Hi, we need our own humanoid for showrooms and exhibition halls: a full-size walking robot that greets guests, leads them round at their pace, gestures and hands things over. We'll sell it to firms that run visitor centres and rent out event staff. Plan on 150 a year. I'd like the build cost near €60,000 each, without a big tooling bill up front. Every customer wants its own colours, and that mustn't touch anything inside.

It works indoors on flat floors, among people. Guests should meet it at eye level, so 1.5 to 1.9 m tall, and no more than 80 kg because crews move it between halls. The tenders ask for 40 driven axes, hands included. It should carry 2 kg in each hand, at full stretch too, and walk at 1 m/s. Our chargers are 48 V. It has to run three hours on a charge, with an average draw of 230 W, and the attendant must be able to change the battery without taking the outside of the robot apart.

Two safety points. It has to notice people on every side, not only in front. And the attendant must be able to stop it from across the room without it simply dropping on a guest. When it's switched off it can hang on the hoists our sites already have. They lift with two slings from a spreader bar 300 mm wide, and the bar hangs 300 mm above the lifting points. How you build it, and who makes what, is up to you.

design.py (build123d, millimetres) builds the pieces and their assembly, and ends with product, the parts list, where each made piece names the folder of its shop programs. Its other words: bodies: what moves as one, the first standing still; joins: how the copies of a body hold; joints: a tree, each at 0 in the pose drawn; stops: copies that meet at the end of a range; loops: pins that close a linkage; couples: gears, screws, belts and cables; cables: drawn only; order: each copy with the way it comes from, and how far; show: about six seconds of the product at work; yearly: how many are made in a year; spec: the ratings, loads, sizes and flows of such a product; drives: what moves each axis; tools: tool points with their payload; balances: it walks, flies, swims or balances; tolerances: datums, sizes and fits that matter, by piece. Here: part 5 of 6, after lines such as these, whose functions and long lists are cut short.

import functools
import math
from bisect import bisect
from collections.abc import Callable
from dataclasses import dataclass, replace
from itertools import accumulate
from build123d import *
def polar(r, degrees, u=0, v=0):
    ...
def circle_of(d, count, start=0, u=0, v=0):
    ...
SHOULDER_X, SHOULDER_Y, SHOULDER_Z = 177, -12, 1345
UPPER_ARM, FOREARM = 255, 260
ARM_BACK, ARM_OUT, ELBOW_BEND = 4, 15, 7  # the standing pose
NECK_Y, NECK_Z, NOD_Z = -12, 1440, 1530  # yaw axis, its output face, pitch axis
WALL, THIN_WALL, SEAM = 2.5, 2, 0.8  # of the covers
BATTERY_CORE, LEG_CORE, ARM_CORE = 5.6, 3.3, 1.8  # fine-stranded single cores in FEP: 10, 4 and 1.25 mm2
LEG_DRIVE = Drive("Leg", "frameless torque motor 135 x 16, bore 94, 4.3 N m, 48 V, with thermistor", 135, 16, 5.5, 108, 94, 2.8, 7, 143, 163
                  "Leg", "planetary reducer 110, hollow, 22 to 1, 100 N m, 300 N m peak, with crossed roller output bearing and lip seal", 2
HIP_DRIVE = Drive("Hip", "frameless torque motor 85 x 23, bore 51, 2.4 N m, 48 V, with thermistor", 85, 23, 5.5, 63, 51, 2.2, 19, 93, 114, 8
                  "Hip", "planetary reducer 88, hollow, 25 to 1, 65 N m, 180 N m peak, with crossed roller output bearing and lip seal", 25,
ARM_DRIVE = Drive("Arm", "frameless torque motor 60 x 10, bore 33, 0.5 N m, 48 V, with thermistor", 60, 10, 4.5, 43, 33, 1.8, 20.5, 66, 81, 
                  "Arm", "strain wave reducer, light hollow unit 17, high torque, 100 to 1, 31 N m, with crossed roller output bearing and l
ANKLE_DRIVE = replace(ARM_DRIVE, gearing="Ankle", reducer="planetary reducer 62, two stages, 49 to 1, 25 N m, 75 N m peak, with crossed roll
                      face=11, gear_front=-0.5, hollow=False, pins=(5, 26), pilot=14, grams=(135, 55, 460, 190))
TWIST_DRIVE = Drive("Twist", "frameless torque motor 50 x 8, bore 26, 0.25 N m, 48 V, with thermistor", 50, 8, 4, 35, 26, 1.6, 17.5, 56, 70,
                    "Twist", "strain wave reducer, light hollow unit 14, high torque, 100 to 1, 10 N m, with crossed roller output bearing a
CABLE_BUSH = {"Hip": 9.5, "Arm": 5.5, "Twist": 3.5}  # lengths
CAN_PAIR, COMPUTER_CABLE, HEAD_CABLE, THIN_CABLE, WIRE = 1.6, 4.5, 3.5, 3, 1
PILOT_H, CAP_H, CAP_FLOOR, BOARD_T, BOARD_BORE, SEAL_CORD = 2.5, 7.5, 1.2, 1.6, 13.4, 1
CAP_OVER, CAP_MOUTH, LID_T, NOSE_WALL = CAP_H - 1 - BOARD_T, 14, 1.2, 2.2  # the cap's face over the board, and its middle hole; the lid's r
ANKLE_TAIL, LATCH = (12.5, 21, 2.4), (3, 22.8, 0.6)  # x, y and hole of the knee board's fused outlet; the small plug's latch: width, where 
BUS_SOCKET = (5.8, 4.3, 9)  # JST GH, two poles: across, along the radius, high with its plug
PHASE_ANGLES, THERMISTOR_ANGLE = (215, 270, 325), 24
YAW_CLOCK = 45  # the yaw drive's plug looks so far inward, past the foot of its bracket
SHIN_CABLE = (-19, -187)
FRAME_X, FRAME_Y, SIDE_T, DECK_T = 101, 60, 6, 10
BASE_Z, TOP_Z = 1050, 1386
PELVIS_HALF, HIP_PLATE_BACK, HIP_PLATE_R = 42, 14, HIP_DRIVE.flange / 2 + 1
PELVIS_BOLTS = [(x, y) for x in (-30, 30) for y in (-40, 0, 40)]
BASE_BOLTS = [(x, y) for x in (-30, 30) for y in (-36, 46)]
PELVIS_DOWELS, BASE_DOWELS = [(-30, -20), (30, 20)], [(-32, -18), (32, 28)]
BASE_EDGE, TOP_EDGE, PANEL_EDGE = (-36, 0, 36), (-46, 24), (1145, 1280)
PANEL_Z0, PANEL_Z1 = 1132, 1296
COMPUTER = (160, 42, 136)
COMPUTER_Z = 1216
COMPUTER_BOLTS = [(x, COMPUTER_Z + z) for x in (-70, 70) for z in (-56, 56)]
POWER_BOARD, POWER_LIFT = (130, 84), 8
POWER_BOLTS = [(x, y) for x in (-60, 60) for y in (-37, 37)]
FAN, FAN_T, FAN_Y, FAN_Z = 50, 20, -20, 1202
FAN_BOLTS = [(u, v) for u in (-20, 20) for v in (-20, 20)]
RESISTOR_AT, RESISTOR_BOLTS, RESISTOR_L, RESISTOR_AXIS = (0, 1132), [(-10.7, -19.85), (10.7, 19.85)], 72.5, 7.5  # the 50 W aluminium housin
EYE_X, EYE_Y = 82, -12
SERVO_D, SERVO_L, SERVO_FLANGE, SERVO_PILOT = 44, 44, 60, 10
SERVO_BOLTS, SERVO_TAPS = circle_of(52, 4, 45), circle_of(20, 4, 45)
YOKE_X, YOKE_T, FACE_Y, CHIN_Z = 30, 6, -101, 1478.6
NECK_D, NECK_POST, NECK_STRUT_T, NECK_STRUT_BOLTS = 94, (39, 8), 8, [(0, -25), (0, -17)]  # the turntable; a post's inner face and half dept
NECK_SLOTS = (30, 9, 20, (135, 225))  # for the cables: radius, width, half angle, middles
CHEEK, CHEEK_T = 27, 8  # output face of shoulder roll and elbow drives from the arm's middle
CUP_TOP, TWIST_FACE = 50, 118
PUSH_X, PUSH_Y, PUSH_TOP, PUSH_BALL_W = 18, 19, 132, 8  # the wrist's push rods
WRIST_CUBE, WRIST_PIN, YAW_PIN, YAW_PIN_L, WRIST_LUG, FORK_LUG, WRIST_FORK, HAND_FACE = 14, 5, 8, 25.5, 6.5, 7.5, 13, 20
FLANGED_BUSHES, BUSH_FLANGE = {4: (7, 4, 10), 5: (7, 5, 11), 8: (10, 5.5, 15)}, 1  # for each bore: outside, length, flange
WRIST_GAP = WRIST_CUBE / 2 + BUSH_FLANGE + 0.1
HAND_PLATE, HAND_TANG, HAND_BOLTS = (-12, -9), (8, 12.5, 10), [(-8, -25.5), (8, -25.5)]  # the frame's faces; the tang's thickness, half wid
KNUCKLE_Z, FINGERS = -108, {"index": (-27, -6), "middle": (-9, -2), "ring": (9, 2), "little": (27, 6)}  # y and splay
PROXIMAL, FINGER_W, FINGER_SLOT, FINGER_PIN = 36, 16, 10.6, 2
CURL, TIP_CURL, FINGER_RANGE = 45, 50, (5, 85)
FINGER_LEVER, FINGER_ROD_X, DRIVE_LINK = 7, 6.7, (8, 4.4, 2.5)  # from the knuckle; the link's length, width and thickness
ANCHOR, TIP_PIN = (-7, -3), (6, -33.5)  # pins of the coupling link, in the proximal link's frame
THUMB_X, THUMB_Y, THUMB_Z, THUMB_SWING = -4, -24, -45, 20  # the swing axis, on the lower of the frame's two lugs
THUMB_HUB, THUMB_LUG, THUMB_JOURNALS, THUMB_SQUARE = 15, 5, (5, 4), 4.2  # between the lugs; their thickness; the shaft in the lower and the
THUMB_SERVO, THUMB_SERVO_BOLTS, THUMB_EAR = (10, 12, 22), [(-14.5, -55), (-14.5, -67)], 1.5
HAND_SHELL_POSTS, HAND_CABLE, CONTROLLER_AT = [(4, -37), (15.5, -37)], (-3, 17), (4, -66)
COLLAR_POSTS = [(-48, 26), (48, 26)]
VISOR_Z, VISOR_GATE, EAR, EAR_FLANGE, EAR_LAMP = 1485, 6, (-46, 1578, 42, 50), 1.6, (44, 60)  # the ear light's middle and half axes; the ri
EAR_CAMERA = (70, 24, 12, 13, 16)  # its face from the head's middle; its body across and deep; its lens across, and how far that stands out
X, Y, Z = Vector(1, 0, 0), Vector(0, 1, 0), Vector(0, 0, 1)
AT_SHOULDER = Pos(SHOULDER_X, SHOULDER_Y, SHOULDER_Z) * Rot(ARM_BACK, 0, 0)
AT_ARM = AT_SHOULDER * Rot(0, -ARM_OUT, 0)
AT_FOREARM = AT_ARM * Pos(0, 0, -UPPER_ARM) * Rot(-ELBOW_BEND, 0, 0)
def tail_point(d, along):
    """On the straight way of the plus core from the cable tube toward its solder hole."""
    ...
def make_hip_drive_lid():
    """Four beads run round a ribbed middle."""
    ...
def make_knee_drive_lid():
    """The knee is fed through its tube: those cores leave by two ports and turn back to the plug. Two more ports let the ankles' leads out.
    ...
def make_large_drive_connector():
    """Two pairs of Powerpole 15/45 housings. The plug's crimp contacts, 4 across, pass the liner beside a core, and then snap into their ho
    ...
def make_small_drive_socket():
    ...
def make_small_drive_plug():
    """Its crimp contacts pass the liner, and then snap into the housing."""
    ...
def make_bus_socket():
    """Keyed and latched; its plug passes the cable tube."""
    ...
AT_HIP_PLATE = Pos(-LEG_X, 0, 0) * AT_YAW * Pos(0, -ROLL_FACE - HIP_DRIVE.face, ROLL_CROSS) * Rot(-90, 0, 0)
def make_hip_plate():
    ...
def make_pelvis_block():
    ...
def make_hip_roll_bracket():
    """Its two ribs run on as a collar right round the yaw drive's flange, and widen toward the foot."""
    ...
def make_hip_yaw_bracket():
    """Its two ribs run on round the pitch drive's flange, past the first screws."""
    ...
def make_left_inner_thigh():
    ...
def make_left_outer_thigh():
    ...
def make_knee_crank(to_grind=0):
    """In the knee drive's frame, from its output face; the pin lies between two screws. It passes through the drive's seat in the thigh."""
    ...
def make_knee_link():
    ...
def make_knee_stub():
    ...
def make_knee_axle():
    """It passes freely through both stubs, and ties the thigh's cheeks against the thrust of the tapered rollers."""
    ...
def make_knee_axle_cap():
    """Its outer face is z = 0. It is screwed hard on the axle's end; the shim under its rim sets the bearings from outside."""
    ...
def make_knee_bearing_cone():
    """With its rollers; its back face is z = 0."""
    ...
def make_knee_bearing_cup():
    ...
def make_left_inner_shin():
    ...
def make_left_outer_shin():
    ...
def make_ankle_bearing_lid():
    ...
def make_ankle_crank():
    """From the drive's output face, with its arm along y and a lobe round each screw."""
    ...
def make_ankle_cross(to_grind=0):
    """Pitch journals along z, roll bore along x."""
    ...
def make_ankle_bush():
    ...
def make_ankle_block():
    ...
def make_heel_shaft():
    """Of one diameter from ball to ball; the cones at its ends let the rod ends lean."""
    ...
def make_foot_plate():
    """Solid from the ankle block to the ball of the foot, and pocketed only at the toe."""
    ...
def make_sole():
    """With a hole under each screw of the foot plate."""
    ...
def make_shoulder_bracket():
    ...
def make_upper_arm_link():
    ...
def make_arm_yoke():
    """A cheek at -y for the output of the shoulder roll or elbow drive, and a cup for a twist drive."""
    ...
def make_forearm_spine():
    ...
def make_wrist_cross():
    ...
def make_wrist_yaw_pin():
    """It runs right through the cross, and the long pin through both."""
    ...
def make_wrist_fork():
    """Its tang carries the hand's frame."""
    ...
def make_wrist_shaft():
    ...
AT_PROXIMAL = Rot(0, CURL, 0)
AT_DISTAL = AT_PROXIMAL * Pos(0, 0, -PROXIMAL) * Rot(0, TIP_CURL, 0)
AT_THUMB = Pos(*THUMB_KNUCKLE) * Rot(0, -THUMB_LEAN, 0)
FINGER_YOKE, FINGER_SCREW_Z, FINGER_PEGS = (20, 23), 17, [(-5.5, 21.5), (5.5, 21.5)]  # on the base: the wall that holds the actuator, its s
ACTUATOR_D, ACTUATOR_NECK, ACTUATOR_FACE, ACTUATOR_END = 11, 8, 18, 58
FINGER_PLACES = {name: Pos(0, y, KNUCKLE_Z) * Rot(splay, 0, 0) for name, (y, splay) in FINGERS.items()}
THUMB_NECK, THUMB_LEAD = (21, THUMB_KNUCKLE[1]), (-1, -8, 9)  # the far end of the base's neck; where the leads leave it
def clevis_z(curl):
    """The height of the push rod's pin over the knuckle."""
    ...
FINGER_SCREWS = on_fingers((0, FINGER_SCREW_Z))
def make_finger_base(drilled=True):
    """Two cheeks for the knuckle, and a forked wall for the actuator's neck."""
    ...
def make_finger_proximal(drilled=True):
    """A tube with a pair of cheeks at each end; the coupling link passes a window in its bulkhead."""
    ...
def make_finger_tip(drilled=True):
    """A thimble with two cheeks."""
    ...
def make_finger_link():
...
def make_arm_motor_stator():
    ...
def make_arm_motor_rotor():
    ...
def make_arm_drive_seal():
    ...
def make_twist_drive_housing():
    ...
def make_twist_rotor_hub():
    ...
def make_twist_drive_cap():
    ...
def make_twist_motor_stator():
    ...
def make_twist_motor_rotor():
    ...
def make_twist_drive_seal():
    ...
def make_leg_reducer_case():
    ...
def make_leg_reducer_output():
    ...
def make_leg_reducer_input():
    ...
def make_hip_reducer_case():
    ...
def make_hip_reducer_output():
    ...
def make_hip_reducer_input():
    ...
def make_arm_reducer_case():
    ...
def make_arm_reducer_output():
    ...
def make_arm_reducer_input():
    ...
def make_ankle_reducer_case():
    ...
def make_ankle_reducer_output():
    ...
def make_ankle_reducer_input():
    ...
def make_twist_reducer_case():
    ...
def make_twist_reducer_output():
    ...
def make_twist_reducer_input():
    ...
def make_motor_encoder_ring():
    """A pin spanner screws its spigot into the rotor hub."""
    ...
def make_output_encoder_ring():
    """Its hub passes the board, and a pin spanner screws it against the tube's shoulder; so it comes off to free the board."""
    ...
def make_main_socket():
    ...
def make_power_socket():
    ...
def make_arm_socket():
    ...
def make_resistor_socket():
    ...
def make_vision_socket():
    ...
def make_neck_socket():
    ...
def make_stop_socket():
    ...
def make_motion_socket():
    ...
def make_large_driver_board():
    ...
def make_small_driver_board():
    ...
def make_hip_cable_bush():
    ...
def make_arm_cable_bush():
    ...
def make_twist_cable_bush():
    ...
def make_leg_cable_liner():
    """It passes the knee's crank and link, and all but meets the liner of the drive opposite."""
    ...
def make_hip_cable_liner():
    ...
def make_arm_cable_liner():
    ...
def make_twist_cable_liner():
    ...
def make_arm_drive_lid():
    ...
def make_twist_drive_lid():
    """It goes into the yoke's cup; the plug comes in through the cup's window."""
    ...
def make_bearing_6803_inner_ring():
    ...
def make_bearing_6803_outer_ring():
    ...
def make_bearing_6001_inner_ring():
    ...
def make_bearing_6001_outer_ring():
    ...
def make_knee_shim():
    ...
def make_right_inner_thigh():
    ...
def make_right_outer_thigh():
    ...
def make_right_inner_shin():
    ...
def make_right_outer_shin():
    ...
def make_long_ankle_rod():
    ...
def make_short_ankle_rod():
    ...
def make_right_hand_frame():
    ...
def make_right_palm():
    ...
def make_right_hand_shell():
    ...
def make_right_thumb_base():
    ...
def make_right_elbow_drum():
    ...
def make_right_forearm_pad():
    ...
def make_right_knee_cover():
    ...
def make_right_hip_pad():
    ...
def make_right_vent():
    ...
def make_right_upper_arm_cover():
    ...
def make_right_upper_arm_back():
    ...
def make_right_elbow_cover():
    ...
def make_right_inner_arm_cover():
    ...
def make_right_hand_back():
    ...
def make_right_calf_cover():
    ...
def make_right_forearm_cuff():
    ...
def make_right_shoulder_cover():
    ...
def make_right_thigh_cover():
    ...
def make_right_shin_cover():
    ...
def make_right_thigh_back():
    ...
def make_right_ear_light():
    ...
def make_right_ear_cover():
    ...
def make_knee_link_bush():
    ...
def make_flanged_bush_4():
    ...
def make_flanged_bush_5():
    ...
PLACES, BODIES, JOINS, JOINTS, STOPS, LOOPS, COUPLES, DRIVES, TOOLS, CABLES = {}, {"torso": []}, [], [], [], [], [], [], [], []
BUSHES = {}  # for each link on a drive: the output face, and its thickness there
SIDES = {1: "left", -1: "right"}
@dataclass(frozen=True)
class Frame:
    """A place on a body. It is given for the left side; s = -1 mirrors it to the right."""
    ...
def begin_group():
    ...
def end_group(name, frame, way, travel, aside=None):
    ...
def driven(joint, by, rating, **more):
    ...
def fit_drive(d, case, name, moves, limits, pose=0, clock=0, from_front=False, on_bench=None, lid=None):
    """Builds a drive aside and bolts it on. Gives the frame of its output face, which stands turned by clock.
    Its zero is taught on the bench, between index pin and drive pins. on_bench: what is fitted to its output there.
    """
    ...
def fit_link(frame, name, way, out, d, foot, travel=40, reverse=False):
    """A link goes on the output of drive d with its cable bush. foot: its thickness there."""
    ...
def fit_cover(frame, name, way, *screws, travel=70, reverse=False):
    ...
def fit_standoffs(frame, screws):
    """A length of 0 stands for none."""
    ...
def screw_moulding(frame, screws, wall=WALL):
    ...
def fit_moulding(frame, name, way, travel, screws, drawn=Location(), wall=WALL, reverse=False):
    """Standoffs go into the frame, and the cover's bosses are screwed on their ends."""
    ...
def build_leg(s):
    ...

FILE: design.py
def build_finger(base, name):
    """A finger with its actuator, built aside."""
    proximal = base.joint(f"{name} knuckle", f"{name} proximal", Y, FINGER_RANGE, pose=CURL) * AT_PROXIMAL
    tip = (base.on(proximal.body) * AT_DISTAL).joint(f"{name} tip", f"{name} tip", Y, (-53, 46.5))
    link = (proximal.on(base.body) * Pos(ANCHOR[0], 0, ANCHOR[1])).joint(f"{name} link", f"{name} link", Y, (-33, 47))
    rod = (base * Pos(FINGER_ROD_X, 0, clevis_z(CURL))).joint(name, f"{name} rod", -Z, [round(clevis_z(CURL) - clevis_z(end), 2) for end in FINGER_RANGE], "slide")
    drive_link = base.on(rod.joint(f"{name} clevis", f"{name} drive link", Y, (-1, 12)).body)
    tip_pin, lever_pin = proximal.on(tip.body) * Pos(TIP_PIN[0], 0, TIP_PIN[1]), base.on(proximal.body) * Pos(FINGER_LEVER, 0, 0)
    pin = lambda at, piece, length, seat, join="press": at.facing(Y, (0, -length / 2, 0)).put(piece, travel=20, **{join: seat})
    begin_group()
    block = base.put("Finger base", reverse=True)
    proximal.on(link.body).put("Finger link", -Z, reverse=True)
    pin(link.on(base.body), "Short finger pin", 10, block)
    bone = proximal.put("Finger proximal", Vector(TIP_PIN[0] - ANCHOR[0], 0, TIP_PIN[1] - ANCHOR[1]), 50, reverse=True)
    end = tip.put("Finger tip", -Z, reverse=True)
    pin(tip_pin, "Short finger pin", 10, end)
    pin(proximal, "Long finger pin", FINGER_W, bone)
    pin(proximal * Pos(0, 0, -PROXIMAL), "Long finger pin", FINGER_W, bone)
    begin_group()
    unit = (base * Pos(FINGER_ROD_X, 0, 0)).copy("Finger actuator"), rod.copy("Finger push rod")
    base.step(unit, Z)
    drive_link.put("Finger drive link", -Z, reverse=True)
    pin(rod, "Finger drive pin", 6, unit[1], "glue")
    end_group(f"{name} actuator", base, X, 20)
    JOINS.append([unit[0], block, "glue"])
    pin(lever_pin, "Long finger pin", FINGER_W, bone)
    tip_pin.on(link.body).loop(tip.body, Y)
    lever_pin.on(drive_link.body).loop(proximal.body, Y)
    driven(name, unit, (70, 110, 13))


def fit_bushes(frame, lugs, axis, gap, bores, aside):
    """A bush goes into each of two lugs, from between them."""
    for s, bore in zip((1, -1), bores):
        bush = frame.facing(axis * s, axis * -s * gap).copy(f"Flanged bush {bore}")
        frame.step([bush], axis * s, FLANGED_BUSHES[bore][1], aside)
        JOINS.append([bush, lugs, "press"])


def build_hand(hand, side):
    """The screws of the fingers and of the shell pass through palm and frame; those of the wrist bear on the frame itself."""
    face, seat, axis = HAND_PLATE[1], HAND_PLATE[0] - THIN_WALL, hand * Pos(THUMB_X, THUMB_Y, THUMB_Z)
    begin_group()
    frame = hand.put("Hand frame")
    fit_bushes(axis * Pos(0, 0, THUMB_HUB / 2), frame, Z, THUMB_HUB / 2, THUMB_JOURNALS, X)
    hand.facing(X, (face, *CONTROLLER_AT)).put("Hand controller", glue=frame)
    palm = hand.put("Palm", -X)
    swing = axis.joint(f"{side} thumb swing", f"{side} thumb base", -Z, (0, 90), pose=THUMB_SWING) * Rot(0, 0, -90 - THUMB_SWING)
    hub = swing.put("Thumb base", Vector(*THUMB_NECK))
    unit = hand.copy("Thumb servo"), swing.copy("Thumb servo shaft", True)
    hand.step(unit, -Z, 24, aside=X)
    hand.screws("Screw M2x6", X, face + THUMB_EAR, THUMB_SERVO_BOLTS)
    JOINS.append([unit[1], hub, "press"])
    driven(f"{side} thumb swing", unit, (0.3, 0.6, 90))
    thumb = swing * AT_THUMB
    build_finger(thumb, f"{side} thumb")
    end_group(f"{side} thumb", thumb, -Z, 50)
    thumb.screws("Tapping screw", -X, face - 3.5, [(0, FINGER_SCREW_Z)], 15)
    fingers = [hand * place for place in FINGER_PLACES.values()]
    for base, name, spot in zip(fingers, FINGERS, FINGER_SCREWS):
        build_finger(base, f"{side} {name} finger")
        end_group(f"{side} {name} finger", base, X, 30)
        hand.screws("Tapping screw", -X, seat, [spot])
    end_group(f"{side} hand", hand, -X, 30)
    hand.screws("Screw M3x12", -X, HAND_PLATE[0], HAND_BOLTS)
    shell = hand.put("Hand shell", X)
    hand.screws("Tapping screw", -X, seat, HAND_SHELL_POSTS)
    hand.put("Hand back", X, glue=shell)
    TOOLS.append({"on": palm, "at": hand.point(-17, 0, -75), "payload_kg": 2})
    return fingers, swing, thumb


def build_wrist(spine, side):
    bone = fit_link(spine, "Forearm spine", -Z, spine.facing(-Z, (0, 0, -TWIST_FACE)), TWIST_DRIVE, 6, reverse=True)
    for s in (1, -1):
        spine.screws("Screw M3x12", -Z, -TWIST_FACE - 6, [(x, y) for x, y in circle_of(TWIST_DRIVE.taps[1], 6, 30) if s * y > 0], aside=Y * s)
    spine.facing(Y, (PUSH_X, 0, -PUSH_TOP)).put("Wrist shaft", press=bone)
    fit_bushes(spine * Pos(0, 0, -FOREARM), bone, Y, WRIST_GAP, [WRIST_PIN] * 2, -Z)
    cross = (spine * Pos(0, 0, -FOREARM)).joint(f"{side} wrist pitch", f"{side} wrist cross", Y, (-45, 45))
    hand = cross.joint(f"{side} wrist yaw", f"{side} hand", X, (-30, 30))
    begin_group()
    fork = hand.put("Wrist fork", reverse=True)
    hand.facing(Y, (PUSH_X, 0, 0)).put("Wrist shaft", press=fork)
    fit_bushes(hand, fork, X, WRIST_GAP, [YAW_PIN] * 2, Z)
    cube = cross.put("Wrist cross")
    cross.facing(-X, y=Y).put("Wrist yaw pin")
    end_group(f"{side} wrist", cross, -Z, 40)
    cross.facing(Y, (0, -WRIST_FORK, 0)).put("Long wrist pin", press=cube)
    cases, lower_balls = [], []
    for s, which in ((-1, "front"), (1, "rear")):
        name = f"{side} {which} wrist"
        top = spine.facing(Y * s, (PUSH_X, s * PUSH_Y, -PUSH_TOP), y=-Z)
        case = top.joint(f"{name} eye", f"{name} actuator", Y, {"tilt": [-5, 5], "lean": [-5, 5], "turn": [-3, 3]}, "ball")
        rod = (case * Pos(0, FOREARM - PUSH_TOP, 0)).joint(f"{name} rod", f"{name} rod", Y, (-14, 14), "slide")
        unit = case.copy("Wrist actuator"), rod.copy("Wrist push rod")
        top.step([*unit, top.copy("Wrist ball"), rod.on(hand.body).copy("Wrist ball")], Z)
        top.screws("Screw M3x12", Z, PUSH_BALL_W / 2, [(0, 0)])
        rod.loop(hand.body, Z, type="ball")
        driven(f"{name} rod", unit, (150, 300, 55))
        cases.append(case)
        lower_balls.append(rod.on(hand.body))
    shell = fit_moulding(spine, "Forearm shell", -Z, 200, FOREARM_SCREWS, wall=THIN_WALL, reverse=True)
    for ball in lower_balls:
        ball.screws("Screw M3x12", Z, PUSH_BALL_W / 2, [(0, 0)])
    spine.put("Forearm pad", -Y, glue=shell)  # polyurethane adhesive, on a primer
    (spine * Rot(0, 0, 180)).put(f"{SIDES[-spine.s].title()} forearm pad", -Y, glue=shell)
    return hand, cases


def build_shoulder(s):
    side, arm, twist = SIDES[s], ARM_DRIVE, TWIST_DRIVE
    shoulder = Frame(AT_SHOULDER, f"{side} shoulder", s)
    roll_case = shoulder.facing(-Y, (0, arm.face - CHEEK, 0), y=-X)
    fit_link(roll_case, "Shoulder bracket", -Y, SHOULDERS[s][1], arm, 8)
    SHOULDERS[s][1].screws("Screw M4x16", Z, 8, arm.output_spots)
    out = fit_drive(arm, roll_case, f"{side} shoulder roll", f"{side} arm yoke", (-30, 95), ARM_OUT, clock=ARM_OUT - 90)
    yoke = Frame(AT_ARM, out.body, s)
    fit_moulding(shoulder, "Shoulder cover", Y, 70, SHOULDER_SCREWS)
    fit_link(yoke, "Arm yoke", -Y, out, arm, CHEEK_T, 20)
    out.screws("Screw M4x16", Z, CHEEK_T, arm.output_spots)
    twist_case = yoke.facing(-Z, (0, 0, twist.face - TWIST_FACE), y=-Y)
    out = fit_drive(twist, twist_case, f"{side} arm twist", f"{side} upper arm", (-170, 170), clock=90, from_front=True)
    fit_moulding(yoke, "Upper arm cover", -Y, 70, UPPER_ARM_SCREWS)
    fit_cover(yoke, "Upper arm back", Y, *UPPER_ARM_BACK_POSTS)
    return roll_case, twist_case, out


def build_arm(roll_case, twist_case, out):
    s, side, arm, twist = out.s, SIDES[out.s], ARM_DRIVE, TWIST_DRIVE
    upper = Frame(AT_ARM, out.body, s)
    elbow_case = upper.facing(-X, (arm.face - CHEEK, 0, -UPPER_ARM), y=Z)
    fit_link(elbow_case, "Upper arm link", -Y, out, twist, 6)
    out.screws("Screw M3x12", Z, 6, twist.output_spots, singly=True)
    out = fit_drive(arm, elbow_case, f"{side} elbow", f"{side} elbow yoke", (0, 118), ELBOW_BEND, clock=ELBOW_BEND)
    fit_moulding(upper * Pos(0, 0, -UPPER_ARM), "Elbow drum", X, 70, ELBOW_DRUM_SCREWS, wall=THIN_WALL)
    lower = Frame(AT_FOREARM, out.body, s)
    fit_link(lower * Rot(0, 0, -90), "Arm yoke", -Y, out, arm, CHEEK_T, 20)
    out.screws("Screw M4x16", Z, CHEEK_T, arm.output_spots)
    wrist_case = lower.facing(-Z, (0, 0, twist.face - TWIST_FACE), y=-X)
    spine = lower.on(fit_drive(twist, wrist_case, f"{side} forearm twist", f"{side} forearm", (-170, 170), from_front=True).body)
    fit_moulding(upper, "Elbow cover", X, 70, ELBOW_SCREWS)
    fit_cover(upper, "Inner arm cover", -X, *INNER_ARM_POSTS, travel=25)
    fit_cover(lower, "Elbow cap", -X, *ELBOW_CAP_POSTS, travel=25, reverse=True)
    fit_moulding(lower, "Forearm cuff", -Z, 90, CUFF_SCREWS, wall=THIN_WALL)
    hand, pushers = build_wrist(spine, side)
    wire_arm(SHOULDERS[s][0], roll_case, twist_case, elbow_case, wrist_case, spine, pushers, hand, *build_hand(hand, side))


def build_frame():
    plate = TORSO * AT_HIP_PLATE
    pelvis = TORSO.put("Pelvis block")
    for face, spots in ((plate * Pos(0, 0, -HIP_PLATE_BACK), PELVIS_DOWELS), (TORSO * Pos(0, 0, BASE_Z), BASE_DOWELS)):
        for spot in spots:
            (face * Pos(*spot, -8)).put("Frame dowel", press=pelvis)
    plate.put("Hip plate")
    plate.screws("Screw M6x25", Z, 0, PELVIS_BOLTS)
    for s in SIDES:
        build_leg(s)
    fit_moulding(plate, "Pelvis cover", -Z, 180, PELVIS_SCREWS, wall=THIN_WALL)
    fit_cover(plate, "Pelvis keel", Z, *KEEL_WELLS, travel=180)
    TORSO.put("Torso base")
    TORSO.screws("Screw M6x16", Z, BASE_Z + 6, BASE_BOLTS)
    deck = TORSO * Pos(0, 0, BASE_Z + DECK_T)
    deck.step([(deck * Pos(*spot)).copy("Board spacer") for spot in POWER_BOLTS], Z)
    begin_group()
    board = (deck * Pos(0, 0, POWER_LIFT)).put("Power board")
    sockets = [(deck * Pos(x, y, POWER_LIFT + BOARD_T)).copy(kind) for kind, x, y in (*POWER_PLUGS.values(), *(("Bus socket", *at) for at in BUS_PLUGS.values()))]
    deck.step(sockets, Z)
    JOINS.extend([socket, board, "solder"] for socket in sockets)
    end_group("power board", deck, Z, 40)
    deck.screws("Screw M3x16", Z, POWER_LIFT + BOARD_T, POWER_BOLTS)
    panels = {}
    for s in SIDES:
        wall = Frame(Location(), s=s)
        begin_group()
        (wall * Pos(FRAME_X + SIDE_T / 2, 0, 0)).put("Torso side")
        case = wall.facing(X, (FRAME_X, SHOULDER_Y, SHOULDER_Z), y=-Z)
        SHOULDERS[s] = case, fit_drive(ARM_DRIVE, case, f"{SIDES[s]} shoulder pitch", f"{SIDES[s]} shoulder", (-170, 170), ARM_BACK, clock=ARM_BACK - 90)
        fan = wall.facing(X, (FRAME_X + SIDE_T, FAN_Y, FAN_Z))
        blower = fan.put("Fan")
        fan.screws("Screw M3x25", Z, FAN_T, FAN_BOLTS, 30)
        wall.put("Fan duct", X, glue=blower)
        if s > 0:
            resistor = wall.facing(-X, (FRAME_X, *RESISTOR_AT), y=Y)
            resistor.put("Brake resistor")
            resistor.screws("Screw M3x8", Z, 2.5, RESISTOR_BOLTS)
        end_group(f"{SIDES[s]} torso side", wall, X, 70)
        wall.screws("Screw M5x16", X, FRAME_X + SIDE_T, [(y, BASE_Z + DECK_T / 2) for y in BASE_EDGE])
    for s, name, computer in ((-1, "Front panel", "Vision computer"), (1, "Battery cradle", "Motion computer")):
        begin_group()
        panels[s] = TORSO.put(name)
        TORSO.facing(Y * -s, (0, s * (FRAME_Y - PANEL_T), COMPUTER_Z)).put(computer)
        TORSO.screws("Screw M4x10", Y * s, s * (FRAME_Y - PANEL_T + 3.5), COMPUTER_BOLTS)
        if s > 0:
            TORSO.put("Battery socket", -Z)
            TORSO.screws("Screw M3x8", -Z, PANEL_Z0 - 4, [(x, FRAME_Y + 7) for x in EARS])
        end_group(name.lower(), TORSO, Y * s, 70)
    TORSO.put("Torso top")
    for s in SIDES:
        TORSO.screws("Screw M4x16", X * s, s * (FRAME_X + SIDE_T), [(k * (FRAME_Y - PANEL_T / 2), z) for k in (1, -1) for z in PANEL_EDGE])
        TORSO.screws("Screw M5x16", X * s, s * (FRAME_X + SIDE_T), [(y, TOP_Z + DECK_T / 2) for y in TOP_EDGE])
        (TORSO * Pos(s * EYE_X, EYE_Y, TOP_Z + DECK_T) * Rot(0, 0, 90)).put("Lifting eye")
    for name, (x, z) in (("Inertial unit", IMU_AT), ("Stop receiver", RADIO_AT)):
        fit_sensor(TORSO.facing(-Y, (x, -FRAME_Y, z)), name)
    TORSO.facing(-Y, (SPEAKER_AT[0], -FRAME_Y, SPEAKER_AT[1])).put("Speaker", glue=panels[-1])
    for s, camera in ((-1, "Belly camera"), (1, "Rear camera")):
        TORSO.put(camera, Y * s)
        TORSO.screws("Screw M3x8", Y * s, s * (FRAME_Y + 2.5), [(x, BASE_Z + DECK_T / 2) for x in EARS])
    TORSO.put("Lidar", -Y)
    TORSO.screws("Screw M3x8", -Y, -56.5, [(s * 28, TOP_Z + DECK_T / 2) for s in SIDES])


def fit_sensor(frame, name):
    frame.put(name)
    frame.screws("Screw M3x8", Z, 2.5, [(x, 0) for x in EARS])


def fit_servo(case, name, moves, limits):
    out = case.joint(name, moves, Z, limits)
    unit = case.copy("Neck servo"), out.copy("Neck servo output")
    case.step(unit, Y, 70)
    case.screws("Screw M3x8", Z, 2.5, SERVO_BOLTS)
    driven(name, unit, (3, 6, 240))
    return out

def build_head():
    out = fit_servo(TORSO * Pos(0, NECK_Y, NECK_Z - SERVO_L), "neck yaw", "neck", (-45, 45))
    fit_cover(TORSO, "Collar", Z, (Z, TOP_Z + DECK_T, COLLAR_POSTS))
    neck = out * Pos(0, 0, SERVO_L)
    begin_group()
    neck.put("Neck yoke")
    neck.put("Neck strut", Y)
    neck.screws("Sunk screw M3x12", -Z, 0, NECK_STRUT_BOLTS)
    end_group("neck", neck, Z, 40)
    neck.screws("Screw M3x12", Z, YOKE_T, SERVO_TAPS)
    out = fit_servo(neck.facing(X, (-YOKE_X, 0, NOD_Z - NECK_Z)), "neck pitch", "head", (-23, 23))
    head = TORSO.on(out.body)
    head.put("Head carrier", X, 5)
    out.screws("Screw M3x12", Z, SERVO_L + 6, SERVO_TAPS)
    display = head.facing(-Y, (0, FACE_Y, DISPLAY_Z))
    display.put("Face display")
    display.screws("Screw M3x8", Z, 2.5, [(0, -40), (0, 40)])
    fit_sensor(head.facing(-Y, (0, FACE_Y, HEAD_CAMERA_Z - 10)), "Head camera")
    fit_standoffs(head, CROWN_SCREWS)
    fit_cover(head, "Helmet", Y, (Y, 40, HELMET_POSTS), travel=110)
    begin_group()
    face = head.put("Face shell")
    head.put("Visor", Y, glue=face)
    for s, side in SIDES.items():
        ear = replace(head, s=s)
        begin_group()
        cover = ear.put("Ear cover", glue=face)
        light = ear.put("Ear light", -X, 15, glue=cover)
        ear.put("Ear lamp", -X, 15, glue=light)
        ear.facing(X, (EAR_CAMERA[0], *EAR[:2])).put("Side camera", -Z, 25, glue=light)
        end_group(f"{side} ear", ear, X, 30)
    end_group("face", head, -Y, 140)
    screw_moulding(head, CROWN_SCREWS + CHIN_SCREWS)


def dress_torso():
    fit_moulding(TORSO, "Belly cover", -Y, 100, BELLY_SCREWS)
    fit_moulding(TORSO, "Waist cover", Vector(0, 1, 0.4), 110, WAIST_SCREWS)
    fit_moulding(TORSO, "Back cover", Y, 120, BACK_SCREWS)
    chest = fit_moulding(TORSO, "Chest plate", -Y, 120, CHEST_SCREWS)
    TORSO.put("Chest light", -Y, glue=chest)
    for s in SIDES:
        replace(TORSO, s=s).put("Shoulder light", -Y, glue=chest)
        replace(TORSO, s=s).put("Vent", X, 10, glue=chest)
    TORSO.put("Battery", Y, 60)
    TORSO.screws("Battery screw, nylon patch", Y, FRAME_Y + 9, BATTERY_BOLTS)


# ---------------------------------------------------------------- cables
def cable(d, *through):
    CABLES.append({"d": d, "finish": "black rubber", "through": list(through)})


def wires(*through, count=2, d=WIRE):
    """Single cores side by side, square to the plane in which their way mostly lies."""
    chord = Vector(through[-1][1]) - Vector(through[0][1])
    across = max((chord.cross(Vector(heading)) for _, _, heading in through), key=lambda v: round(v.length, 3)).normalized()
    for k in range(count):
        cable(d, *([body, list(Vector(at) + across * (k - (count - 1) / 2) * d), heading] for body, at, heading in through))


def bundled(d, point, across):
    """Two cores and the CAN pair, close together round a point."""
    body, at, heading = point
    beside = Vector(heading).cross(across) * math.sqrt((d + CAN_PAIR) ** 2 - d * d) / 2
    return tuple([body, list(Vector(at) + shift), heading] for shift in (across * d / 2, across * -d / 2, beside))


def laid_up(d, first, points, last):
    """The bundle at each point; it turns evenly from the way the cores lie at first to the way they lie at last."""
    square = lambda v, point: (v - Vector(point[2]) * v.dot(Vector(point[2]))).normalized()
    lie = lambda row: square(Vector(row[0][1]) - Vector(row[1][1]), row[0])
    way = [first[0], *points, last[0]]
    carried = list(accumulate(way[1:], square, initial=lie(first)))
    run = list(accumulate(math.dist(a[1], b[1]) for a, b in zip(way, way[1:])))
    twist = carried[-1].get_signed_angle(lie(last), Vector(last[0][2]))
    return [bundled(d, point, across.rotate(Axis((0, 0, 0), point[2]), twist * far / run[-1])) for point, across, far in zip(points, carried[1:], run)]


def loom(d, *stations, bus_from=None):
    """Plus, minus and CAN, loose, so that they can wind round each other. A station is a point of the bundle, or a row with a point or None for each lead.

    bus_from: the rows by which CAN comes from elsewhere, and the row at which it joins the cores.
    """
    rows, points = [], []
    for station in stations:
        if isinstance(station, tuple):
            rows, points = rows + (laid_up(d, rows[-1], points, station) if points else []) + [station], []
        else:
            points.append(station)
    bus_rows = bus_from[0] + rows[rows.index(bus_from[1]):] if bus_from else rows
    for k, (size, way) in enumerate(((d, rows), (d, rows), (CAN_PAIR, bus_rows))):
        cable(size, *filter(None, (row[k] for row in way)))


def backward(rows):
    return [tuple(point and [*point[:2], [-c for c in point[2]]] for point in row) for row in rows[::-1]]


def wire_motor(d, case):
    """Three phases and the thermistor's pair. Each has its own hole in the back wall, and is soldered on the board's open side."""
    bore, winding, bend = d.gap / 2 + 1.3, d.stack_foot - d.ends, 8.4
    for angle, size in (*((a, d.motor_wire) for a in PHASE_ANGLES), (90 + case.s * (THERMISTOR_ANGLE - 90), WIRE)):
        via = (case * Rot(0, 0, angle)).via
        if bore > d.lead_r + bend:
            r, z = polar(bend, 135, d.lead_r + bend, d.wall + 3.4 - bend)
            way = [via((bore, 0, d.wall + 3.4), -X), via((d.lead_r + bend, 0, d.wall + 3.4), -X), via((r, 0, z), (-1, 0, -1))]
        else:
            way = [via((bore, 0, d.wall + 5), (-1, 0, -0.2)) if bore > d.lead_r else via((d.lead_r, 0, winding), -Z)]
        cable(size, *way, via((d.lead_r, 0, d.back), -Z))


def cores(d, case, at, heading):
    """A row for plus, and for minus across y from it. at: x, y and the height over the drive's board; heading: along these."""
    (x, y, high), (u, v, up) = at, heading
    return (*(case.via((s * case.s * x, y, d.board_top - high), (s * case.s * u, v, -up)) for s in (1, -1)), None)


def bus(d, case, spot, heading):
    """A row for the CAN pair, which runs close under the lid."""
    return None, None, case.via((*spot, d.board_top - d.feed.room + CAN_PAIR / 2 + 0.1), heading)


def bus_plug(d, case, s):
    """Into the flank of a CAN socket: s is 1 for the first, -1 for the second."""
    x, y, turn = d.feed.bus
    x, y = polar(BUS_SOCKET[0] / 2, turn + 90, x, y)
    return bus(d, case, (s * x, y), X * s)


def bus_by_nose(d, case, s):
    """In over the plug, to a CAN socket."""
    x, end = s * CAN_PAIR / 2, d.feed.along[2]
    return [bus(d, case, (x, end + NOSE_WALL if d.nosed else end - 1), -Y), bus(d, case, (x, d.feed.bus[1] + 12), -Y), bus_plug(d, case, s)]


def power_by_nose(d, case):
    return [cores(d, case, (d.feed.pin[0], d.feed.along[2] + out, d.feed.high / 2), -Y) for out in ((NOSE_WALL, 0) if d.nosed else (0,))]


def plug(d, case):
    """To a drive's plug and its first CAN socket."""
    (outside, *inside), (pair, *onward) = power_by_nose(d, case), bus_by_nose(d, case, 1)
    return [(*outside[:2], pair[2]), *inside, *onward]


def on_tail(d, case, along, drop=0, dive=0):
    """So far along a tail's way, and so far under its crest; it runs toward the axis and dives so many degrees."""
    inward, (level, down) = Vector(tail_point(d, 0)) - Vector(tail_point(d, 1)), polar(1, dive)
    return cores(d, case, (*tail_point(d, along), d.feed.lead[0] - drop), inward * level - Z * down)


def in_tube(d, frame, y, z):
    return (*(frame.via((s * frame.s * d.feed.core / 2, y, z), Z) for s in (1, -1)), frame.via((0, y + (1.9 if d.large else 1.5), z), Z))


def into_liner(d, case):
    """The cores from their slots in the lid, and CAN from its second socket."""
    high, r = d.feed.lead
    sag = r - r * math.cos(math.pi / 4)
    pair = [*backward([bus_plug(d, case, -1)]), bus(d, case, (0, 10), -Y)]
    return [on_tail(d, case, r), on_tail(d, case, sag, sag, 45), *pair, in_tube(d, case, tail_point(d, 0)[1], d.board_top - high + r)]


def through_bore(d, case, out=None, foot=0):
    """A drive's tail: from its solder holes through the liner, and through the bush of the link on its output."""
    far, (high, r) = math.dist(tail_point(d, 0), d.feed.tail[:2]), d.feed.lead
    guide = [in_tube(d, out, -0.2, foot - CABLE_BUSH[d.size] / 2)] if out else []
    return [on_tail(d, case, far, high, -60 if d.large else -90), on_tail(d, case, 2 * r - 1), *into_liner(d, case), *guide]


def power_plug(name, x=0):
    kind, u, v = POWER_PLUGS[name]
    return TORSO.via((u + x, v, BASE_Z + DECK_T + POWER_LIFT + BOARD_T + SOCKETS[kind][2]), Z)


def limb_plugs(name):
    pitch, _ = SOCKET_PINS[POWER_PLUGS[name][0]]
    return power_plug(name, -pitch / 2), power_plug(name, pitch / 2), TORSO.via((*BUS_PLUGS[name], BASE_Z + DECK_T + POWER_LIFT + BOARD_T + BUS_SOCKET[2]), Z)


def wire_leg(roll, yaw, pitch, knee, thigh, shin, upper, lower):
    hip, leg, ankle, torso, clocked = HIP_DRIVE, LEG_DRIVE, ANKLE_DRIVE, replace(TORSO, s=thigh.s), yaw * Rot(0, 0, YAW_CLOCK)
    loom(LEG_CORE, limb_plugs(f"{SIDES[thigh.s]} leg"), torso.via((63, 33, 1110), X), torso.via((78, 34, 1094), -Z), torso.via((76, 14, 1052), (0, -0.1, -1)),
         roll.via((0, 62, -96), Y), roll.via((0, 78, -81), Z), *plug(hip, roll))
    loom(LEG_CORE, *through_bore(hip, roll, *BUSHES[yaw.body]), yaw.via((-16, 52, -34), -X), yaw.via((-42, 52, -36), (-1, 0.1, -0.1)), clocked.via((0, 78, -51), -Z), *plug(hip, clocked))
    loom(LEG_CORE, *through_bore(hip, clocked, *BUSHES[pitch.body]), pitch.via((0, 88, 5), -Z), pitch.via((0, 85, -26), (0, -0.2, -1)), *plug(leg, pitch))
    turned_back = [cores(leg, knee, (27, 64, 6), Y), cores(leg, knee, (15.5, 75, 5), -X), *power_by_nose(leg, knee)]
    loom(LEG_CORE, *through_bore(leg, pitch), thigh.via((0, 0, 0), X), *backward([on_tail(leg, knee, 48), *into_liner(leg, knee)]), *turned_back)

    def from_knee(s):
        """Each ankle drive has its own pair of cores from the knee's board; they run side by side."""
        x, y, _ = ANKLE_TAIL
        x, high, apart = x + s * ARM_CORE / 2, CAP_OVER + ARM_CORE / 2, 2 * s
        return [cores(leg, knee, (x, y, 0), (0, 0.6, 1)), cores(leg, knee, (x, 34, high), Y), cores(leg, knee, (x, 46, high), Y), cores(leg, knee, (x - 3, 74, 1), (-0.2, 1, 0)),
                thigh.via((42, apart - 12, -125), (-0.4, -0.2, -1)), thigh.via((17 + apart, -24, -185), (-0.15, -0.3, -1)), thigh.via((14 + apart, -40, -220), -Z),  # the knee's spare length
                thigh.via((13 + apart, -17, -250), (-0.1, 1, -0.8)), thigh.via((apart, 8, -288), (0, 0.2, -1)),
                shin.via((apart, 7, -48), (0, -0.2, -1)), shin.via((18, 3 + apart, -68), (1, 0, -0.1))]

    first, second = from_knee(1), from_knee(-1)
    loom(ARM_CORE, *backward(bus_by_nose(leg, knee, 1)), *first, shin.via((34, 2, -86), (0.1, 0, -1)), *plug(ankle, upper))
    y, z = SHIN_CABLE
    beside = bundled(ARM_CORE, shin.via((29, -31, -119), (0, -0.6, -1)), Vector(shin.way(X)))
    loom(ARM_CORE, *second, shin.via((28, -5, -86), (0, -0.5, -1)), beside, shin.via((29, -38, -142), -Z), shin.via((31, -28, -174), (0, 0.6, -1)), shin.via((22, y, z), -X), shin.via((-24, y, z), -X),
         shin.via((-33, -10, z + 1), Y), *plug(ankle, lower), bus_from=(backward(bus_by_nose(ankle, upper, -1)) + [(None, None, shin.via((36, -11, -99), -Y))], beside))


def wire_arm(pitch, roll, twist, elbow, wrist, spine, pushers, hand, fingers, swing, thumb):
    arm, small, torso = ARM_DRIVE, TWIST_DRIVE, replace(TORSO, s=hand.s)
    down_cheek = lambda case: [case.via((0, 41, -100), Z), case.via((0, 38.8, -60), Z), cores(small, case, (1.5, 39, 9), -Z), *plug(small, case)]
    unit_plug = lambda frame, at, heading: bundled(ARM_CORE, frame.via(at, heading), Vector(frame.way(Z)))
    loom(ARM_CORE, limb_plugs(f"{SIDES[hand.s]} arm"), torso.via((30, 0, 1145), Z), torso.via((44, -6, 1280), Z), *plug(arm, pitch))
    loom(ARM_CORE, *through_bore(arm, pitch, *BUSHES[roll.body]), roll.via((0, 44, -36), (0, -0.2, -1)), roll.via((0, 42.5, -45), (0, -0.1, -1)), *plug(arm, roll))
    loom(ARM_CORE, *through_bore(arm, roll, *BUSHES[twist.body]), *down_cheek(twist))
    loom(ARM_CORE, *through_bore(small, twist, *BUSHES[elbow.body]), elbow.via((0, 116, -20), -Y), elbow.via((0, 52, -49), (0, -1, -0.4)), *plug(arm, elbow))
    loom(ARM_CORE, *through_bore(arm, elbow, *BUSHES[wrist.body]), *down_cheek(wrist))
    front, rear = (spine.on(case.body) for case in pushers)
    flank = PUSH_X - 9
    loom(ARM_CORE, *through_bore(small, wrist, *BUSHES[spine.body]), spine.via((0, 0, -128), -Z), spine.via((-5, -14, -148), (-0.2, -0.6, -1)), spine.via((-6, -18, -190), -Z), unit_plug(front, (flank, -PUSH_Y, -205), X))
    loom(ARM_CORE, unit_plug(front, (flank, -PUSH_Y, -183), -X), spine.via((0, -10, -183), Y), spine.via((1.5, 0, -183), Y), spine.via((0, 10, -183), Y), unit_plug(rear, (flank, PUSH_Y, -183), X))
    y, z = CONTROLLER_AT
    loom(ARM_CORE, unit_plug(rear, (flank, PUSH_Y, -205), -X), spine.via((-8, 13, -206), (-0.8, -1, -0.3)), spine.via((-12, 6, -217), -Z),  # the wrist's spare length
         spine.via((-9, 17, -234), (0.4, 0.5, -1)), spine.via((-5, 19, -245), -Z), hand.via((*HAND_CABLE, -15), -Z), hand.via((-4, 22.5, -37), -Z), hand.via((-5, 23, z + 12), -Z),
         unit_plug(hand, (-5, y + 7, z), -Y))
    for base, (at, _), across in zip(fingers, FINGERS.values(), (-5.1, -1.7, 1.7, 5.1)):
        for core in (-WIRE, 0, WIRE):
            cable(WIRE, hand.via((-5, y + across + core, z + 15), Z), hand.via((0.5, (y + across + 0.78 * at) / 2 + core, -44), (1, (0.78 * at - y - across) / 12, 0)), base.via((FINGER_ROD_X, core, ACTUATOR_END), -Z))
    wires(hand.via((-4, y - 7, z + 4), -Y), hand.via((-4, THUMB_Y + THUMB_SERVO[1] / 2, z + 5), -Y), count=3)
    along = Vector(*THUMB_NECK) - Vector(*THUMB_LEAD[:2])
    for core in (-WIRE, 0, WIRE):
        cable(WIRE, hand.via((-4, y - 7, z + 12 - core), -Y), hand.via((-3, -10, -46 - core), (0, 0, 1)), swing.via(Vector(THUMB_LEAD) + Z * core, along), thumb.via((FINGER_ROD_X + 1.4 * core, 0, ACTUATOR_END), (0.6, -0.45, -0.7)))


def wire_torso():
    t, neck, head = TORSO.via, TORSO.on("neck").via, TORSO.on("head").via
    low, high = COMPUTER_Z - COMPUTER[2] / 2, COMPUTER_Z + COMPUTER[2] / 2
    for s in SIDES:
        x = s * SOCKET_PINS["Main socket"][0] / 2
        cable(BATTERY_CORE, power_plug("battery", x), t((x, FRAME_Y - 7.5, PANEL_Z0 - 8), Y))
    y, z = RESISTOR_AT
    for s in SIDES:
        lug = y + s * (RESISTOR_L / 2 - 2)
        cable(ARM_CORE, power_plug("brake resistor", -s * SOCKET_PINS["Resistor socket"][0] / 2), t((24, -20 + s, 1122), (1, 0.4, 0.3)), t((54, -12 + s, z), X), t((FRAME_X - RESISTOR_AXIS, lug, z), X))
    cable(COMPUTER_CABLE, power_plug("vision computer"), t((44, -32, low), Z))
    cable(COMPUTER_CABLE, power_plug("motion computer"), t((-56, 28, low), Z))
    cable(THIN_CABLE, t((-10, 24, high), Z), t((-10, 0, high + 18), -Y), t((-10, -24, high), -Z))
    cable(THIN_CABLE, power_plug("stop receiver"), t((30, -54, 1116), (0.2, -1, 0.5)), t((RADIO_AT[0], -69, RADIO_AT[1] - 18), Z))
    cable(THIN_CABLE, t((-68, 20, low), -Z), t((-66, -40, 1122), -Y), t((-50, -68, 1140), Z), t((IMU_AT[0], -68, IMU_AT[1] - 16), Z))
    cable(THIN_CABLE, t((0, -40, low), -Z), t((0, -76, 1080), -Z), t((0, -76, CAMERA_Z + 12), -Z))
    cable(THIN_CABLE, t((-14, -20, low), -Z), t((-14, 10, 1118), (0, 1, -0.2)), t((-14, 54, 1110), (0, 1, -0.2)), t((-6, FRAME_Y + 14, REAR_CAMERA_Z + 12), -Z))
    cable(THIN_CABLE, t((14, -42, high), Z), t((14, -70, 1346), Z))
    wires(t((0, -46, high), Z), t((0, -57, 1304), -Y), t((0, -69, SPEAKER_AT[1] + 25), -Z))
    wires(t((-24, -46, high), Z), t((-24, -70, 1306), -Y), t((-24, -110, 1275), -Y), t((-24, -124, 1275), -Y))
    cable(THIN_CABLE, power_plug("neck"), t((6, 0, low), Z), t((6, 0, high), Z), t((8, 44, 1380), Z), t((4, 30, 1406), -Y), t((0, NECK_Y + SERVO_D / 2, 1406), -Y))
    rear_slot, front_slot = ((*polar(NECK_SLOTS[0], a, 0, NECK_Y), NECK_Z + YOKE_T) for a in NECK_SLOTS[3])
    cable(THIN_CABLE, t((*polar(27, 120, 0, NECK_Y), NECK_Z - SERVO_L + 2.5), Z), neck(rear_slot, (0, 0.15, 1)), neck((-19, NECK_Y + 28, 1474), (0.1, -0.2, 1)), neck((-16, NECK_Y, NOD_Z - SERVO_D / 2), (0, -0.7, 1)))
    cable(HEAD_CABLE, t((-26, -30, high), Z), t((-18, 0, 1324), Z),  # the neck's spare length
          t((-30, -32, 1364), (-0.2, 0, 1)), t((-41, -26, 1391), Z), neck(front_slot, (0.1, 0.15, 1)), neck((-16, NECK_Y - 13, 1476), (0.1, -0.1, 1)),
          head((-11, -56, 1502), (0.1, -1, 0.6)), head((-6, FACE_Y, HEAD_CAMERA_Z - 10), -Y))
    cable(THIN_CABLE, head((-6, FACE_Y, HEAD_CAMERA_Z - 6.5), Y), head((-6, -72, 1540), Z), head((-6, FACE_Y, DISPLAY_Z), -Y))
    for s in SIDES:
        t, head = (Frame(Location(), body, s).via for body in ("torso", "head"))
        wires(head((32, FACE_Y, EAR[1]), Y), head((44, -76, EAR[1]), (1, 0.4, 0)), head((70, -72, EAR[1]), X))
        cable(THIN_CABLE, head((32, FACE_Y, EAR[1] + 14), Y), head((EAR_CAMERA[0] - EAR_CAMERA[2], *EAR[:2]), X))
        wires(t((COMPUTER[0] / 2, -30, 1274), X), t((103, -30, 1270), X), t((112, -31, 1250), -Z), t((112, -31, FAN_Z + FAN / 2), -Z))
        wires(t((66, -46, high), Z), t((84, -66, 1325), (1, -0.3, 0.6)), t((118, -76, 1342), -Y), t((118, -93, 1342), -Y))


def stride(s):
    swing, stand = SIDES[s], SIDES[-s]
    return {f"{swing} hip pitch": -32, f"{swing} knee crank": -38, f"{swing} hip roll": -3, f"{swing} hip yaw": 3, f"{swing} inner ankle crank": 8, f"{swing} outer ankle crank": -8,
            f"{stand} hip pitch": 0, f"{stand} knee crank": 0, f"{stand} hip roll": 0, f"{stand} hip yaw": 0, f"{stand} inner ankle crank": 0, f"{stand} outer ankle crank": 0,
            f"{swing} shoulder pitch": 16, f"{swing} elbow": 8, f"{stand} shoulder pitch": -26, f"{stand} elbow": 30}


def grip(side, stroke):
    return {f"{side} {digit}": stroke for digit in ("index finger", "middle finger", "ring finger", "little finger", "thumb")}


GREET = {"neck yaw": 25, "neck pitch": -8, "right shoulder pitch": -65, "right shoulder roll": 20, "right elbow": 90, "right arm twist": 20, "right forearm twist": 80, "right thumb swing": -THUMB_SWING, **grip("right", -4.2)}
PRESENT = {"neck yaw": 35, "neck pitch": 10, "left shoulder pitch": -35, "left shoulder roll": 20, "left elbow": 55, "left arm twist": -35, "left forearm twist": -75, "left front wrist rod": -5, "left rear wrist rod": -1,
           "left thumb swing": -THUMB_SWING, **grip("left", -4.2)}
REST = dict.fromkeys([*stride(1), *GREET, *PRESENT], 0)
SHOW = [{"move": move, "seconds": seconds} for move, seconds in (
    (stride(1), 0.8), (REST, 0.5), (stride(-1), 0.8), (REST, 0.5), (GREET, 1.2), ({"right arm twist": -20, "right front wrist rod": 6, "right rear wrist rod": -6}, 0.5),
    ({"right arm twist": 20, "right front wrist rod": 0, "right rear wrist rod": 0}, 0.5), ({**REST, **PRESENT}, 1.4), (REST, 1.2))]


TORSO, SHOULDERS = Frame(Location()), {}
build_frame()
build_head()
ARM_ROOTS = [build_shoulder(s) for s in SIDES]
dress_torso()
for arm_root in ARM_ROOTS:
    build_arm(*arm_root)
wire_torso()


def close_holes(spots):
    return {"general": "ISO 2768-mK", "features": [{"at": at, "position": 0.035} for at in spots]}


def copies(name, piece):
    return [place * piece for place in PLACES[name]]


if __name__ == "__main__":
    assembly = Compound(children=[
        *copies("Leg drive housing", make_leg_drive_housing()),  # Leg drive housing
        *copies("Leg rotor hub", make_leg_rotor_hub()),  # Leg rotor hub
        *copies("Leg motor stator", make_leg_motor_stator()),  # Leg motor stator
        *copies("Leg motor rotor", make_leg_motor_rotor()),  # Leg motor rotor
        *copies("Leg drive seal", make_leg_drive_seal()),  # Leg drive seal
        *copies("Hip drive housing", make_hip_drive_housing()),  # Hip drive housing
        *copies("Hip rotor hub", make_hip_rotor_hub()),  # Hip rotor hub
        *copies("Large drive cap", make_large_drive_cap()),  # Large drive cap
        *copies("Hip motor stator", make_hip_motor_stator()),  # Hip motor stator
        *copies("Hip motor rotor", make_hip_motor_rotor()),  # Hip motor rotor
        *copies("Hip drive seal", make_hip_drive_seal()),  # Hip drive seal
        *copies("Arm drive housing", make_arm_drive_housing()),  # Arm drive housing
        *copies("Arm rotor hub", make_arm_rotor_hub()),  # Arm rotor hub
        *copies("Arm drive cap", make_arm_drive_cap()),  # Arm drive cap
        *copies("Arm motor stator", make_arm_motor_stator()),  # Arm motor stator
        *copies("Arm motor rotor", make_arm_motor_rotor()),  # Arm motor rotor
        *copies("Arm drive seal", make_arm_drive_seal()),  # Arm drive seal
        *copies("Twist drive housing", make_twist_drive_housing()),  # Twist drive housing
        *copies("Twist rotor hub", make_twist_rotor_hub()),  # Twist rotor hub
        *copies("Twist drive cap", make_twist_drive_cap()),  # Twist drive cap
        *copies("Twist motor stator", make_twist_motor_stator()),  # Twist motor stator
        *copies("Twist motor rotor", make_twist_motor_rotor()),  # Twist motor rotor
        *copies("Twist drive seal", make_twist_drive_seal()),  # Twist drive seal
        *copies("Leg reducer case", make_leg_reducer_case()),  # Leg reducer case
        *copies("Leg reducer output", make_leg_reducer_output()),  # Leg reducer output
        *copies("Leg reducer input", make_leg_reducer_input()),  # Leg reducer input
        *copies("Hip reducer case", make_hip_reducer_case()),  # Hip reducer case
        *copies("Hip reducer output", make_hip_reducer_output()),  # Hip reducer output
        *copies("Hip reducer input", make_hip_reducer_input()),  # Hip reducer input
        *copies("Arm reducer case", make_arm_reducer_case()),  # Arm reducer case
        *copies("Arm reducer output", make_arm_reducer_output()),  # Arm reducer output
        *copies("Arm reducer input", make_arm_reducer_input()),  # Arm reducer input
        *copies("Ankle reducer case", make_ankle_reducer_case()),  # Ankle reducer case
        *copies("Ankle reducer output", make_ankle_reducer_output()),  # Ankle reducer output
        *copies("Ankle reducer input", make_ankle_reducer_input()),  # Ankle reducer input
        *copies("Twist reducer case", make_twist_reducer_case()),  # Twist reducer case
        *copies("Twist reducer output", make_twist_reducer_output()),  # Twist reducer output
        *copies("Twist reducer input", make_twist_reducer_input()),  # Twist reducer input
        *copies("Motor encoder ring", make_motor_encoder_ring()),  # Motor encoder ring
        *copies("Output encoder ring", make_output_encoder_ring()),  # Output encoder ring
        *copies("Large driver board", make_large_driver_board()),  # Large driver board
        *copies("Small driver board", make_small_driver_board()),  # Small driver board
        *copies("Power board", make_power_board()),  # Power board
        *copies("Hip cable bush", make_hip_cable_bush()),  # Hip cable bush
        *copies("Arm cable bush", make_arm_cable_bush()),  # Arm cable bush
        *copies("Twist cable bush", make_twist_cable_bush()),  # Twist cable bush
        *copies("Leg cable liner", make_leg_cable_liner()),  # Leg cable liner
        *copies("Hip cable liner", make_hip_cable_liner()),  # Hip cable liner
        *copies("Arm cable liner", make_arm_cable_liner()),  # Arm cable liner
        *copies("Twist cable liner", make_twist_cable_liner()),  # Twist cable liner
        *copies("Large drive connector", make_large_drive_connector()),  # Large drive connector
        *copies("Small drive socket", make_small_drive_socket()),  # Small drive socket
        *copies("Small drive plug", make_small_drive_plug()),  # Small drive plug
        *copies("Bus socket", make_bus_socket()),  # Bus socket
        *copies("Power socket", make_power_socket()),  # Power socket
        *copies("Main socket", make_main_socket()),  # Main socket
        *copies("Arm socket", make_arm_socket()),  # Arm socket
        *copies("Resistor socket", make_resistor_socket()),  # Resistor socket
        *copies("Vision socket", make_vision_socket()),  # Vision socket
        *copies("Neck socket", make_neck_socket()),  # Neck socket
        *copies("Stop socket", make_stop_socket()),  # Stop socket
        *copies("Motion socket", make_motion_socket()),  # Motion socket
        *copies("Bearing 6803 inner ring", make_bearing_6803_inner_ring()),  # Bearing 6803 inner ring
        *copies("Bearing 6803 outer ring", make_bearing_6803_outer_ring()),  # Bearing 6803 outer ring
        *copies("Bearing 6001 inner ring", make_bearing_6001_inner_ring()),  # Bearing 6001 inner ring
        *copies("Bearing 6001 outer ring", make_bearing_6001_outer_ring()),  # Bearing 6001 outer ring
        *copies("Knee bearing cone", make_knee_bearing_cone()),  # Knee bearing cone
        *copies("Knee bearing cup", make_knee_bearing_cup()),  # Knee bearing cup
        *copies("Knee shim", make_knee_shim()),  # Knee shim
        *copies("Hip plate", make_hip_plate()),  # Hip plate
        *copies("Pelvis block", make_pelvis_block()),  # Pelvis block
        *copies("Hip roll bracket", make_hip_roll_bracket()),  # Hip roll bracket
        *copies("Hip yaw bracket", make_hip_yaw_bracket()),  # Hip yaw bracket
        *copies("Ankle block", make_ankle_block()),  # Ankle block
        *copies("Foot plate", make_foot_plate()),  # Foot plate
        *copies("Shoulder bracket", make_shoulder_bracket()),  # Shoulder bracket
        *copies("Upper arm link", make_upper_arm_link()),  # Upper arm link
        *copies("Arm yoke", make_arm_yoke()),  # Arm yoke
        *copies("Forearm spine", make_forearm_spine()),  # Forearm spine
        *copies("Wrist fork", make_wrist_fork()),  # Wrist fork
        *copies("Left hand frame", make_left_hand_frame()),  # Left hand frame
        *copies("Right hand frame", make_right_hand_frame()),  # Right hand frame
        *copies("Torso side", make_torso_side()),  # Torso side
        *copies("Torso base", make_torso_base()),  # Torso base
        *copies("Torso top", make_torso_top()),  # Torso top
        *copies("Front panel", make_front_panel()),  # Front panel
        *copies("Battery cradle", make_battery_cradle()),  # Battery cradle
        *copies("Neck yoke", make_neck_yoke()),  # Neck yoke
        *copies("Neck strut", make_neck_strut()),  # Neck strut
        *copies("Head carrier", make_head_carrier()),  # Head carrier
        *copies("Left inner thigh", make_left_inner_thigh()),  # Left inner thigh
        *copies("Right inner thigh", make_right_inner_thigh()),  # Right inner thigh
        *copies("Left outer thigh", make_left_outer_thigh()),  # Left outer thigh
        *copies("Right outer thigh", make_right_outer_thigh()),  # Right outer thigh
        *copies("Left inner shin", make_left_inner_shin()),  # Left inner shin
        *copies("Right inner shin", make_right_inner_shin()),  # Right inner shin
        *copies("Left outer shin", make_left_outer_shin()),  # Left outer shin
        *copies("Right outer shin", make_right_outer_shin()),  # Right outer shin
        *copies("Knee crank", make_knee_crank()),  # Knee crank
        *copies("Knee link", make_knee_link()),  # Knee link
        *copies("Knee stub", make_knee_stub()),  # Knee stub
        *copies("Knee axle", make_knee_axle()),  # Knee axle
        *copies("Knee axle cap", make_knee_axle_cap()),  # Knee axle cap
        *copies("Ankle cross", make_ankle_cross()),  # Ankle cross
        *copies("Heel shaft", make_heel_shaft()),  # Heel shaft
        *copies("Ankle crank", make_ankle_crank()),  # Ankle crank
        *copies("Ankle bearing lid", make_ankle_bearing_lid()),  # Ankle bearing lid
        *copies("Long ankle rod", make_long_ankle_rod()),  # Long ankle rod
        *copies("Short ankle rod", make_short_ankle_rod()),  # Short ankle rod
        *copies("Wrist cross", make_wrist_cross()),  # Wrist cross
        *copies("Wrist yaw pin", make_wrist_yaw_pin()),  # Wrist yaw pin
        *copies("Wrist shaft", make_wrist_shaft()),  # Wrist shaft
        *copies("Finger link", make_finger_link()),  # Finger link
        *copies("Finger drive link", make_finger_drive_link()),  # Finger drive link
        *copies("Sole", make_sole()),  # Sole
        *copies("Finger base", make_finger_base()),  # Finger base
        *copies("Finger proximal", make_finger_proximal()),  # Finger proximal
        *copies("Finger tip", make_finger_tip()),  # Finger tip
        *copies("Shoe", make_shoe()),  # Shoe
        *copies("Elbow cap", make_elbow_cap()),  # Elbow cap
        *copies("Hip cap", make_hip_cap()),  # Hip cap
        *copies("Hip drive lid", make_hip_drive_lid()),  # Hip drive lid
        *copies("Knee drive lid", make_knee_drive_lid()),  # Knee drive lid
        *copies("Arm drive lid", make_arm_drive_lid()),  # Arm drive lid

        *copies("Twist drive lid", make_twist_drive_lid()),  # Twist drive lid
        *copies("Left palm", make_left_palm()),  # Left palm
        *copies("Right palm", make_right_palm()),  # Right palm
        *copies("Left hand shell", make_left_hand_shell()),  # Left hand shell
        *copies("Right hand shell", make_right_hand_shell()),  # Right hand shell
        *copies("Left thumb base", make_left_thumb_base()),  # Left thumb base
        *copies("Right thumb base", make_right_thumb_base()),  # Right thumb base
        *copies("Left elbow drum", make_left_elbow_drum()),  # Left elbow drum
        *copies("Right elbow drum", make_right_elbow_drum()),  # Right elbow drum
        *copies("Left forearm pad", make_left_forearm_pad()),  # Left forearm pad
        *copies("Right forearm pad", make_right_forearm_pad()),  # Right forearm pad
        *copies("Left knee cover", make_left_knee_cover()),  # Left knee cover
        *copies("Right knee cover", make_right_knee_cover()),  # Right knee cover
        *copies("Left hip pad", make_left_hip_pad()),  # Left hip pad
        *copies("Right hip pad", make_right_hip_pad()),  # Right hip pad
        *copies("Left vent", make_left_vent()),  # Left vent
        *copies("Right vent", make_right_vent()),  # Right vent
        *copies("Left upper arm cover", make_left_upper_arm_cover()),  # Left upper arm cover
        *copies("Right upper arm cover", make_right_upper_arm_cover()),  # Right upper arm cover
        *copies("Left upper arm back", make_left_upper_arm_back()),  # Left upper arm back
        *copies("Right upper arm back", make_right_upper_arm_back()),  # Right upper arm back
        *copies("Left elbow cover", make_left_elbow_cover()),  # Left elbow cover
        *copies("Right elbow cover", make_right_elbow_cover()),  # Right elbow cover
        *copies("Left inner arm cover", make_left_inner_arm_cover()),  # Left inner arm cover
        *copies("Right inner arm cover", make_right_inner_arm_cover()),  # Right inner arm cover
        *copies("Left hand back", make_left_hand_back()),  # Left hand back
        *copies("Right hand back", make_right_hand_back()),  # Right hand back
        *copies("Left calf cover", make_left_calf_cover()),  # Left calf cover
        *copies("Right calf cover", make_right_calf_cover()),  # Right calf cover
        *copies("Left forearm cuff", make_left_forearm_cuff()),  # Left forearm cuff
        *copies("Right forearm cuff", make_right_forearm_cuff()),  # Right forearm cuff
        *copies("Forearm shell", make_forearm_shell()),  # Forearm shell
        *copies("Left shoulder cover", make_left_shoulder_cover()),  # Left shoulder cover
        *copies("Right shoulder cover", make_right_shoulder_cover()),  # Right shoulder cover
        *copies("Left thigh cover", make_left_thigh_cover()),  # Left thigh cover
        *copies("Right thigh cover", make_right_thigh_cover()),  # Right thigh cover
        *copies("Left shin cover", make_left_shin_cover()),  # Left shin cover
        *copies("Right shin cover", make_right_shin_cover()),  # Right shin cover
        *copies("Left thigh back", make_left_thigh_back()),  # Left thigh back
        *copies("Right thigh back", make_right_thigh_back()),  # Right thigh back
        *copies("Left ear light", make_left_ear_light()),  # Left ear light
        *copies("Right ear light", make_right_ear_light()),  # Right ear light
        *copies("Face shell", make_face_shell()),  # Face shell
        *copies("Visor", make_visor()),  # Visor
        *copies("Helmet", make_helmet()),  # Helmet
        *copies("Left ear cover", make_left_ear_cover()),  # Left ear cover
        *copies("Right ear cover", make_right_ear_cover()),  # Right ear cover
        *copies("Collar", make_collar()),  # Collar
        *copies("Chest plate", make_chest_plate()),  # Chest plate
        *copies("Back cover", make_back_cover()),  # Back cover
        *copies("Belly cover", make_belly_cover()),  # Belly cover
        *copies("Pelvis cover", make_pelvis_cover()),  # Pelvis cover
        *copies("Pelvis keel", make_pelvis_keel()),  # Pelvis keel
        *copies("Waist cover", make_waist_cover()),  # Waist cover
        *copies("Knee link bush", make_knee_link_bush()),  # Knee link bush
        *copies("Ankle bush", make_ankle_bush()),  # Ankle bush
        *copies("Flanged bush 4", make_flanged_bush_4()),  # Flanged bush 4
        *copies("Flanged bush 5", make_flanged_bush_5()),  # Flanged bush 5
